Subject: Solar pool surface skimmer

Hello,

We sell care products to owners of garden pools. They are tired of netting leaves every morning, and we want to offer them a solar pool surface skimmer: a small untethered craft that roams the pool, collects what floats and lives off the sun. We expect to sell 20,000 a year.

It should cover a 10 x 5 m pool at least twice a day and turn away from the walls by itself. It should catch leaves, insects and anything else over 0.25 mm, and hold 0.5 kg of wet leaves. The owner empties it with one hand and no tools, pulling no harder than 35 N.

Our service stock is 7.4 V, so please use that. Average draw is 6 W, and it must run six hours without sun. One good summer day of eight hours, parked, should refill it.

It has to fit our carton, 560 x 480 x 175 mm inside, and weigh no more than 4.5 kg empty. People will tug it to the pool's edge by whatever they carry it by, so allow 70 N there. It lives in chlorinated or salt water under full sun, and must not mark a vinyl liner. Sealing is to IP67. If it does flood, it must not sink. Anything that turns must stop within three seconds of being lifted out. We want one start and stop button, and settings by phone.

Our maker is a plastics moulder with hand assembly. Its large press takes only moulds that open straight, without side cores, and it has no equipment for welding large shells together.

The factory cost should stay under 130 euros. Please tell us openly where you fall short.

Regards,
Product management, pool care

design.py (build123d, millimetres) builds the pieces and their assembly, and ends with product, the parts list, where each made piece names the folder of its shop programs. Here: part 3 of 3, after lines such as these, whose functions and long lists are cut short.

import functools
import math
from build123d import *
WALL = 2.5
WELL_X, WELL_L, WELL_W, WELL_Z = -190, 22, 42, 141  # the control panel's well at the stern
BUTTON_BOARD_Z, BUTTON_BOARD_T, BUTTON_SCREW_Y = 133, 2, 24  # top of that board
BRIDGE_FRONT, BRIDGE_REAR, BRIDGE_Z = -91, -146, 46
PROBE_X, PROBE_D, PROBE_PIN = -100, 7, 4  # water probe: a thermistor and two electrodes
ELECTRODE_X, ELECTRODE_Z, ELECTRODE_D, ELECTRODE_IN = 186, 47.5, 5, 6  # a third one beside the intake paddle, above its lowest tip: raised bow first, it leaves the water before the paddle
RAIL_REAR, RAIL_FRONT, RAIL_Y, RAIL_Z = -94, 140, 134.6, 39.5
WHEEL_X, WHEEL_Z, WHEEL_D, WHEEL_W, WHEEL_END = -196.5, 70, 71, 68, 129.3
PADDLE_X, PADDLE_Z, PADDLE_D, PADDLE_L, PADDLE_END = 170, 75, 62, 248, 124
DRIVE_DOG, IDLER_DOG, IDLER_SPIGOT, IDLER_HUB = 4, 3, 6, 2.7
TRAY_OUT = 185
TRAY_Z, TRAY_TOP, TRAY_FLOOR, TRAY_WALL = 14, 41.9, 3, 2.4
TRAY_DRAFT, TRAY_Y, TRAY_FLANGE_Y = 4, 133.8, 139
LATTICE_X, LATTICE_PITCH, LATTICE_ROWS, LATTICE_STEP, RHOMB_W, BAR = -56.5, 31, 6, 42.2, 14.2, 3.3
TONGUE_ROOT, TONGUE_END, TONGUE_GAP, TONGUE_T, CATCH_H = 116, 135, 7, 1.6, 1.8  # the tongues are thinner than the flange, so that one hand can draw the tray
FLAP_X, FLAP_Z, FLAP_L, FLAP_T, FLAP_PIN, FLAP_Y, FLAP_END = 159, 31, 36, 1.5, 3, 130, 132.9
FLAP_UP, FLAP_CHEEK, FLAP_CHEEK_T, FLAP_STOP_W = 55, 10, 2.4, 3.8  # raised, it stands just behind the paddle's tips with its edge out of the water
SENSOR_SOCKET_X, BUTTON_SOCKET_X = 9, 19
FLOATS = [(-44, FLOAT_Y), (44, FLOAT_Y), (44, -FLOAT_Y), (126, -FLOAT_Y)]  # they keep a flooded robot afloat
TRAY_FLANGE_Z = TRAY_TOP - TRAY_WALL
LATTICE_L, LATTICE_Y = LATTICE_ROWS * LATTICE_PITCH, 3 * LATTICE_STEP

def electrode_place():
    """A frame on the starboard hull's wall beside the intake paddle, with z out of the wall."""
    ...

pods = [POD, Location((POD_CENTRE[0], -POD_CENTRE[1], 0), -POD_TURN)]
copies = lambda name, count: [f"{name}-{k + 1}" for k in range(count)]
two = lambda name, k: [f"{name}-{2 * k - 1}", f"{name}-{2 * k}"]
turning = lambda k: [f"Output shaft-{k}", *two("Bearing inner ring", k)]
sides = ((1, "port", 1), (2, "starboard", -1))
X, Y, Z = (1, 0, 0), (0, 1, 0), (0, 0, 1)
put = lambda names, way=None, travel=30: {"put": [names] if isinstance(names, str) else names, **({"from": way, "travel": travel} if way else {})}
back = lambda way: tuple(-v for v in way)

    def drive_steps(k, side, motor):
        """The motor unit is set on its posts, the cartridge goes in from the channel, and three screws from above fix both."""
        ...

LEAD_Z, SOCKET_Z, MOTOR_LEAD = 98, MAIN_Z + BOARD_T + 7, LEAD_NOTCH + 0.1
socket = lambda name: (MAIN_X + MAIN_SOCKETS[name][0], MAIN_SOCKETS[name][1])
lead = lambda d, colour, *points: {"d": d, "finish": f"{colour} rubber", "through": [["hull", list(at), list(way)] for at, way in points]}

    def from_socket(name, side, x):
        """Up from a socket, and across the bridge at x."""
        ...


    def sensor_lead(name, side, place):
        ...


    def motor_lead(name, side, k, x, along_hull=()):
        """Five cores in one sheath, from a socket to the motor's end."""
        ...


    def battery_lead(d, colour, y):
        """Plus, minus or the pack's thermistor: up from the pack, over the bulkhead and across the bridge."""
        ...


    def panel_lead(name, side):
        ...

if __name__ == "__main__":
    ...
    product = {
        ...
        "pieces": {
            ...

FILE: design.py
            "Vent membrane": {"bought": "self-adhesive vent membrane 12.7 on polyester backing", "finish": "white plastic", "material": "PET", "grams": 0.1},
            "Desiccant": {"bought": "self-adhesive silica gel sachet 5 g", "finish": "white plastic", "material": "card", "grams": 5},
            "Lip seal": {"bought": "double-lip shaft seal 7 x 14 x 4 FKM", "finish": "black rubber", "material": "rubber FKM", "grams": 0.8},
            "Hull gasket": {"bought": "closed-cell EPDM sponge cord 3 mm, ends bonded", "finish": "black rubber", "material": "foam", "grams": 6},
            "Bearing inner ring": {"bought": "BEARING 688"},  # stainless, shielded
            "Bearing outer ring": {"bought": "BEARING 688"},
            "Carrier O-ring": {"bought": "ORING 21x1.5"},
            "Wheel nut": {"bought": "ISO10511 M3", "finish": "stainless steel"},
            "Wheel set screw": {"bought": "ISO4026 M3x8", "finish": "stainless steel"},
            "Motor screw": {"bought": "ISO7045 M3x6", "finish": "stainless steel"},  # with a locking patch
            "Carrier screw": {"bought": "TAPPING 2.2x6", "finish": "stainless steel"},
            **{name: {"bought": "TAPPING 2.9x9.5", "finish": "stainless steel"} for name in ("Bumper screw", "Stern screw")},
            **{name: {"bought": "TAPPING 2.9x13", "finish": "stainless steel"} for name in ("Shell screw", "Handle screw", "Hook screw", "Idler screw", "Cap screw", "Lock screw", "Housing screw", "Main board screw", "Strap screw")},
            **{name: {"bought": "TAPPING 2.2x9.5", "finish": "stainless steel"} for name in ("Sensor board screw", "Button board screw")},
        },
        "bodies": {
            "hull": ["Lower body-1"],
            **{f"{name} wheel": [f"Stern wheel-{k}", f"Wheel nut-{k}", f"Wheel set screw-{k}", f"Wheel gearmotor shaft-{k}", *turning(k)] for k, name, _ in sides},
            "intake paddle": ["Intake paddle-1", "Paddle coupling-1", "Idler bush-1", "Idler pin-1", "Intake gearmotor shaft-1", *turning(3)],
            "tray": ["Tray-1", "Floor mesh-1", "Rear mesh-1"],
            "flap": ["Flap-1", "Flap float-1"],
        },
        "joins": [
            *([name, "Deck-1", "glue"] for name in ("Panel surround-1", *copies("Panel tape", 2), *copies("Sensor pod", 2), "Vent membrane-1")),
            *([name, "Lower body-1", "glue"] for name in ("Port rail-1", "Starboard rail-1", *copies("Reserve float", len(FLOATS)), *copies("Hook keeper", 4), "Desiccant-1", "Water probe-1", "Bow electrode-1", "Battery pad-1")),
            ["Battery pad-2", "Battery strap-1", "glue"],
            *([f"Solar panel-{k}", f"Panel tape-{k}", "glue"] for k in (1, 2)),
            *([f"Deck hook-{k}", f"Hook keeper-{k}", "snap"] for k in (1, 2, 3, 4)),
            *([f"{side} {end} bumper-1", "Lower body-1", "glue"] for side in ("Port", "Starboard") for end in ("bow", "stern")),
            *([f"Lip seal-{k}", f"Seal carrier-{k}", "press"] for k in (1, 2, 3)),
            *([name, f"Output shaft-{k}", "press"] for k in (1, 2, 3) for name in two("Bearing inner ring", k)),
            ["Idler pin-1", "Idler bush-1", "press"], ["Flap float-1", "Flap-1", "press"],
            ["Floor mesh-1", "Tray-1", "overmould"], ["Rear mesh-1", "Tray-1", "overmould"],
        ],
        "joints": [
            {"name": "intake", "type": "hinge", "on": "hull", "moves": "intake paddle", "at": [PADDLE_X, 0, PADDLE_Z], "axis": Y},
            *({"name": f"{name} drive", "type": "hinge", "on": "hull", "moves": f"{name} wheel", "at": [WHEEL_X, side * WHEEL_END, WHEEL_Z], "axis": Y} for _, name, side in sides),
            {"name": "tray", "type": "slide", "on": "hull", "moves": "tray", "at": [TRAY_OUT, 0, RAIL_Z], "axis": X, "range": [-TRAY_OUT, 275 - TRAY_OUT], "comes_out": True},
            {"name": "flap", "type": "hinge", "on": "tray", "moves": "flap", "at": [TRAY_OUT + FLAP_X, 0, FLAP_Z], "axis": Y, "range": [0, FLAP_UP], "holds_by": "load"},
        ],
        "stops": [
            {"joint": "tray", "at": -TRAY_OUT, "between": ["Tray-1", "Lower body-1"]},
            {"joint": "flap", "at": 0, "between": ["Flap-1", "Tray-1"]}, {"joint": "flap", "at": FLAP_UP, "between": ["Flap-1", "Tray-1"]},
        ],
        "limbs": [{"name": f"{name} catch", "of": "Tray-1", "box": [[TONGUE_ROOT, min(side * (TRAY_Y + 1), side * 141), TRAY_FLANGE_Z - CATCH_H - 1], [TONGUE_END + 1, max(side * (TRAY_Y + 1), side * 141), TRAY_TOP + 1]],
                   "at": [TRAY_OUT + TONGUE_ROOT, side * (TRAY_Y + 3), TRAY_TOP - TRAY_WALL / 2], "axis": back(Y), "range": [0, 6.8]} for _, name, side in sides],
        "followers": [{"joint": f"{name} catch", "between": ["Tray-1", f"{name.capitalize()} rail-1"], "toward": -1} for _, name, _ in sides],
        "drives": [
            {"joint": "intake", "by": ["Intake gearmotor-1", "Intake gearmotor shaft-1"], "rated": 0.29, "peak": 0.88, "speed": 73 * 6},
            *({"joint": f"{name} drive", "by": [f"Wheel gearmotor-{k}", f"Wheel gearmotor shaft-{k}"], "rated": 0.1, "peak": 0.29, "speed": 220 * 6} for k, name, _ in sides),
        ],
        "tools": [{"on": "Tray-1", "at": [TRAY_OUT + LATTICE_X + LATTICE_L / 2, 0, TRAY_Z + TRAY_FLOOR], "payload_kg": 0.5}],
        "balances": True,

        # Rails, all on the main board:
        #   SOLAR  18 V 0.67 A from the two panels in series (black leads, BT1 and BT2), into an LT3652 charger. Without the controller it holds the panels at 15 V, their
        #          best point when hot in the sun, precharges, limits to 1.2 A and 8.3 V, ends the charge, and pauses outside 0 to 40 C by the pack's thermistor.
        #   VBAT   7.4 V, 6 A peak, from the pack (J1) through a 7 A fuse. Switched off, the board takes about 25 uA from it.
        #   +3V3   0.25 A from an AP63203 step-down converter, for the Bluetooth controller, the pods and the control panel.
        #   VMOT   VBAT through a MOSFET, which conducts only while the robot is on, the button isn't pressed and the probe's electrodes (J10) and the bow electrode (J11) are all in water.
        # Port wheel, starboard wheel and intake motor: each has its driver built in, limited to 1.65 A; five cores (J4, J5, J6) carry VMOT, ground, speed, direction
        # and its speed pulses, by which the controller matches the wheels and sees a stall. No brakes.
        # Pods: two infrared emitters and receivers and a lamp each (grey leads, J7, J8). Water probe with its thermistor: J10.
        # Start and stop button with two lamps (J9): an LTC2950 latches it. A press cuts VMOT at once and +3V3 a second later, whatever the controller does.
        "cables": [
            motor_lead("port wheel", 1, 0, -120), motor_lead("starboard wheel", -1, 1, -120),
            motor_lead("intake", 1, 2, -103, [(-75, 152, LEAD_Z - 4), (20, 168, 84)]),
            sensor_lead("port pod", 1, pods[0]), sensor_lead("starboard pod", -1, pods[1]),
            panel_lead("port panel", 1), panel_lead("starboard panel", -1),
            battery_lead(2, "red", -4), battery_lead(2, "black", 0), battery_lead(1.2, "white", 4),
            lead(1.5, "white", *from_socket("bow electrode", -1, -103), ((-75, -152, LEAD_Z - 4), X), ((20, -168, 84), X), ((150, -168, 84), X),
                 ((ELECTRODE_X, -166, 66), back(Z)), ((electrode_place() * Pos(Z=-WALL - ELECTRODE_IN)).position, Y)),
            lead(3, "white", ((PROBE_X, 0, BRIDGE_Z + 14), Z), ((PROBE_X, 0, SOCKET_Z + 2), Z), ((-106.5, 7, SOCKET_Z + 12), (-13, 14, 0)), ((*socket("probe"), SOCKET_Z), back(Z))),
            lead(3.5, "grey", ((WELL_X + BUTTON_SOCKET_X + 5, 0, BUTTON_BOARD_Z + 2.5), X), ((-152, -4, 122), back(Z)), ((-167, -12, 108), back(X)), ((-195, -14, 106), back(X)),
                 ((-208, 0, 105), Y), ((-195, 12, 103), X), ((*socket("button"), SOCKET_Z + 10), back(Z)), ((*socket("button"), SOCKET_Z), back(Z))),
        ],
        "order": [
            put("Lower body-1"), put("Port rail-1", back(Y), 10), put("Starboard rail-1", Y, 10),
            *drive_steps(1, 1, ["Wheel gearmotor-1", "Wheel gearmotor shaft-1"]),
            *drive_steps(2, -1, ["Wheel gearmotor-2", "Wheel gearmotor shaft-2"]),
            *drive_steps(3, 1, ["Intake gearmotor-1", "Intake gearmotor shaft-1"]),
            *(step for k, name, side in sides for step in (
                {"group": f"{name} wheel", "steps": [put(f"Stern wheel-{k}"), put(f"Wheel nut-{k}", (0, side, 0), 12)]},
                {"put": [f"@{name} wheel"], "path": [[0, -side * 11.2, 0], [0, 0, -110]]}, put(f"Wheel set screw-{k}", Z, 35))),
            put("Paddle coupling-1", back(Y), 15),
            {"group": "paddle", "steps": [put("Idler bush-1"), put("Idler pin-1", Y, 20), put("Intake paddle-1", Y, 15)]},
            {"put": ["@paddle"], "path": [[0, -DRIVE_DOG - 0.2, 0], [0, 0, -115]]}, put("Idler block-1", back(Z), 85), put(copies("Idler screw", 2), back(Z)),
            put(copies("Reserve float", len(FLOATS)), Z, 100), put(copies("Hook keeper", 4), Z), put("Water probe-1", Z, 75), put("Bow electrode-1", back(Y), 30), put("Desiccant-1", Z, 40),
            put("Battery pad-1", Z, 100), put("Battery pack-1", Z, 100),
            {"group": "strap", "steps": [put("Battery strap-1"), put("Battery pad-2", back(Z), 5)]}, put("@strap", Z, 65), put(copies("Strap screw", 2), Z),
            put("Main board-1", Z, 40), put(copies("Main board screw", 4), Z), put("Hull gasket-1", Z, 10),
            *({"group": f"{name} pod", "steps": [put(f"Sensor pod-{k}"), put(f"Sensor shroud-{k}", back(Z), 15)]} for k, name, _ in sides),
            {"group": "deck", "steps": [
                put("Deck-1"), put("Vent membrane-1", back(Z), 60), put("Panel surround-1", Z), put(copies("Panel tape", 2), Z), put(copies("Solar panel", 2), Z), put("@port pod", Z), put("@starboard pod", Z),
                put(copies("Deck hook", 4), back(Z)), put(copies("Hook screw", 4), back(Z)),
                put(copies("Sensor board", 2), back(Z)), put(copies("Sensor board screw", 4), back(Z)),
                put("Keypad-1", back(Z), 55), put("Button board-1", back(Z), 50), put(copies("Button board screw", 2), back(Z)),
                put("Handle-1", back(Z), 35), put(copies("Handle screw", 4), back(Z))]},
            put("@deck", Z, 40), put([*copies("Shell screw", 12), *copies("Stern screw", 2)], back(Z)),
            put([f"{side} {end} bumper-1" for side in ("Port", "Starboard") for end in ("bow", "stern")], back(Z), 100), put(copies("Bumper screw", 2), back(Z)),
            {"group": "flap", "steps": [put("Flap-1"), put("Flap float-1", back(Z), 5)]},
            {"group": "tray", "steps": [put(["Floor mesh-1", "Rear mesh-1"]), put("Tray-1", Z), put("@flap", Z, 20)]}, put("@tray", X, 170),
        ],
        "show": [
            {"move": {"tray": -TRAY_OUT}, "seconds": 1.2},
            {"move": {"intake": 540, "port drive": 810, "starboard drive": 810}, "seconds": 2, "steady": True},
            {"move": {"intake": 810, "port drive": 1215, "starboard drive": 405}, "seconds": 1.2, "steady": True},
            {"move": {"intake": 1080, "port drive": 720, "starboard drive": 0, "flap": FLAP_UP}, "seconds": 1.2, "steady": True},
            {"move": {"flap": 0}, "seconds": 0.4},
            {"move": {"tray": 0}, "seconds": 1},
        ],
        "spec": {
            "size": [None, 435, None],
            "grams": 3500,
            "volts": 7.4, "watts": 6, "ip": 67, "run_hours": 6,
            "loads": [{"on": "Handle-1", "newtons": 70, "way": X}],
        },
    }
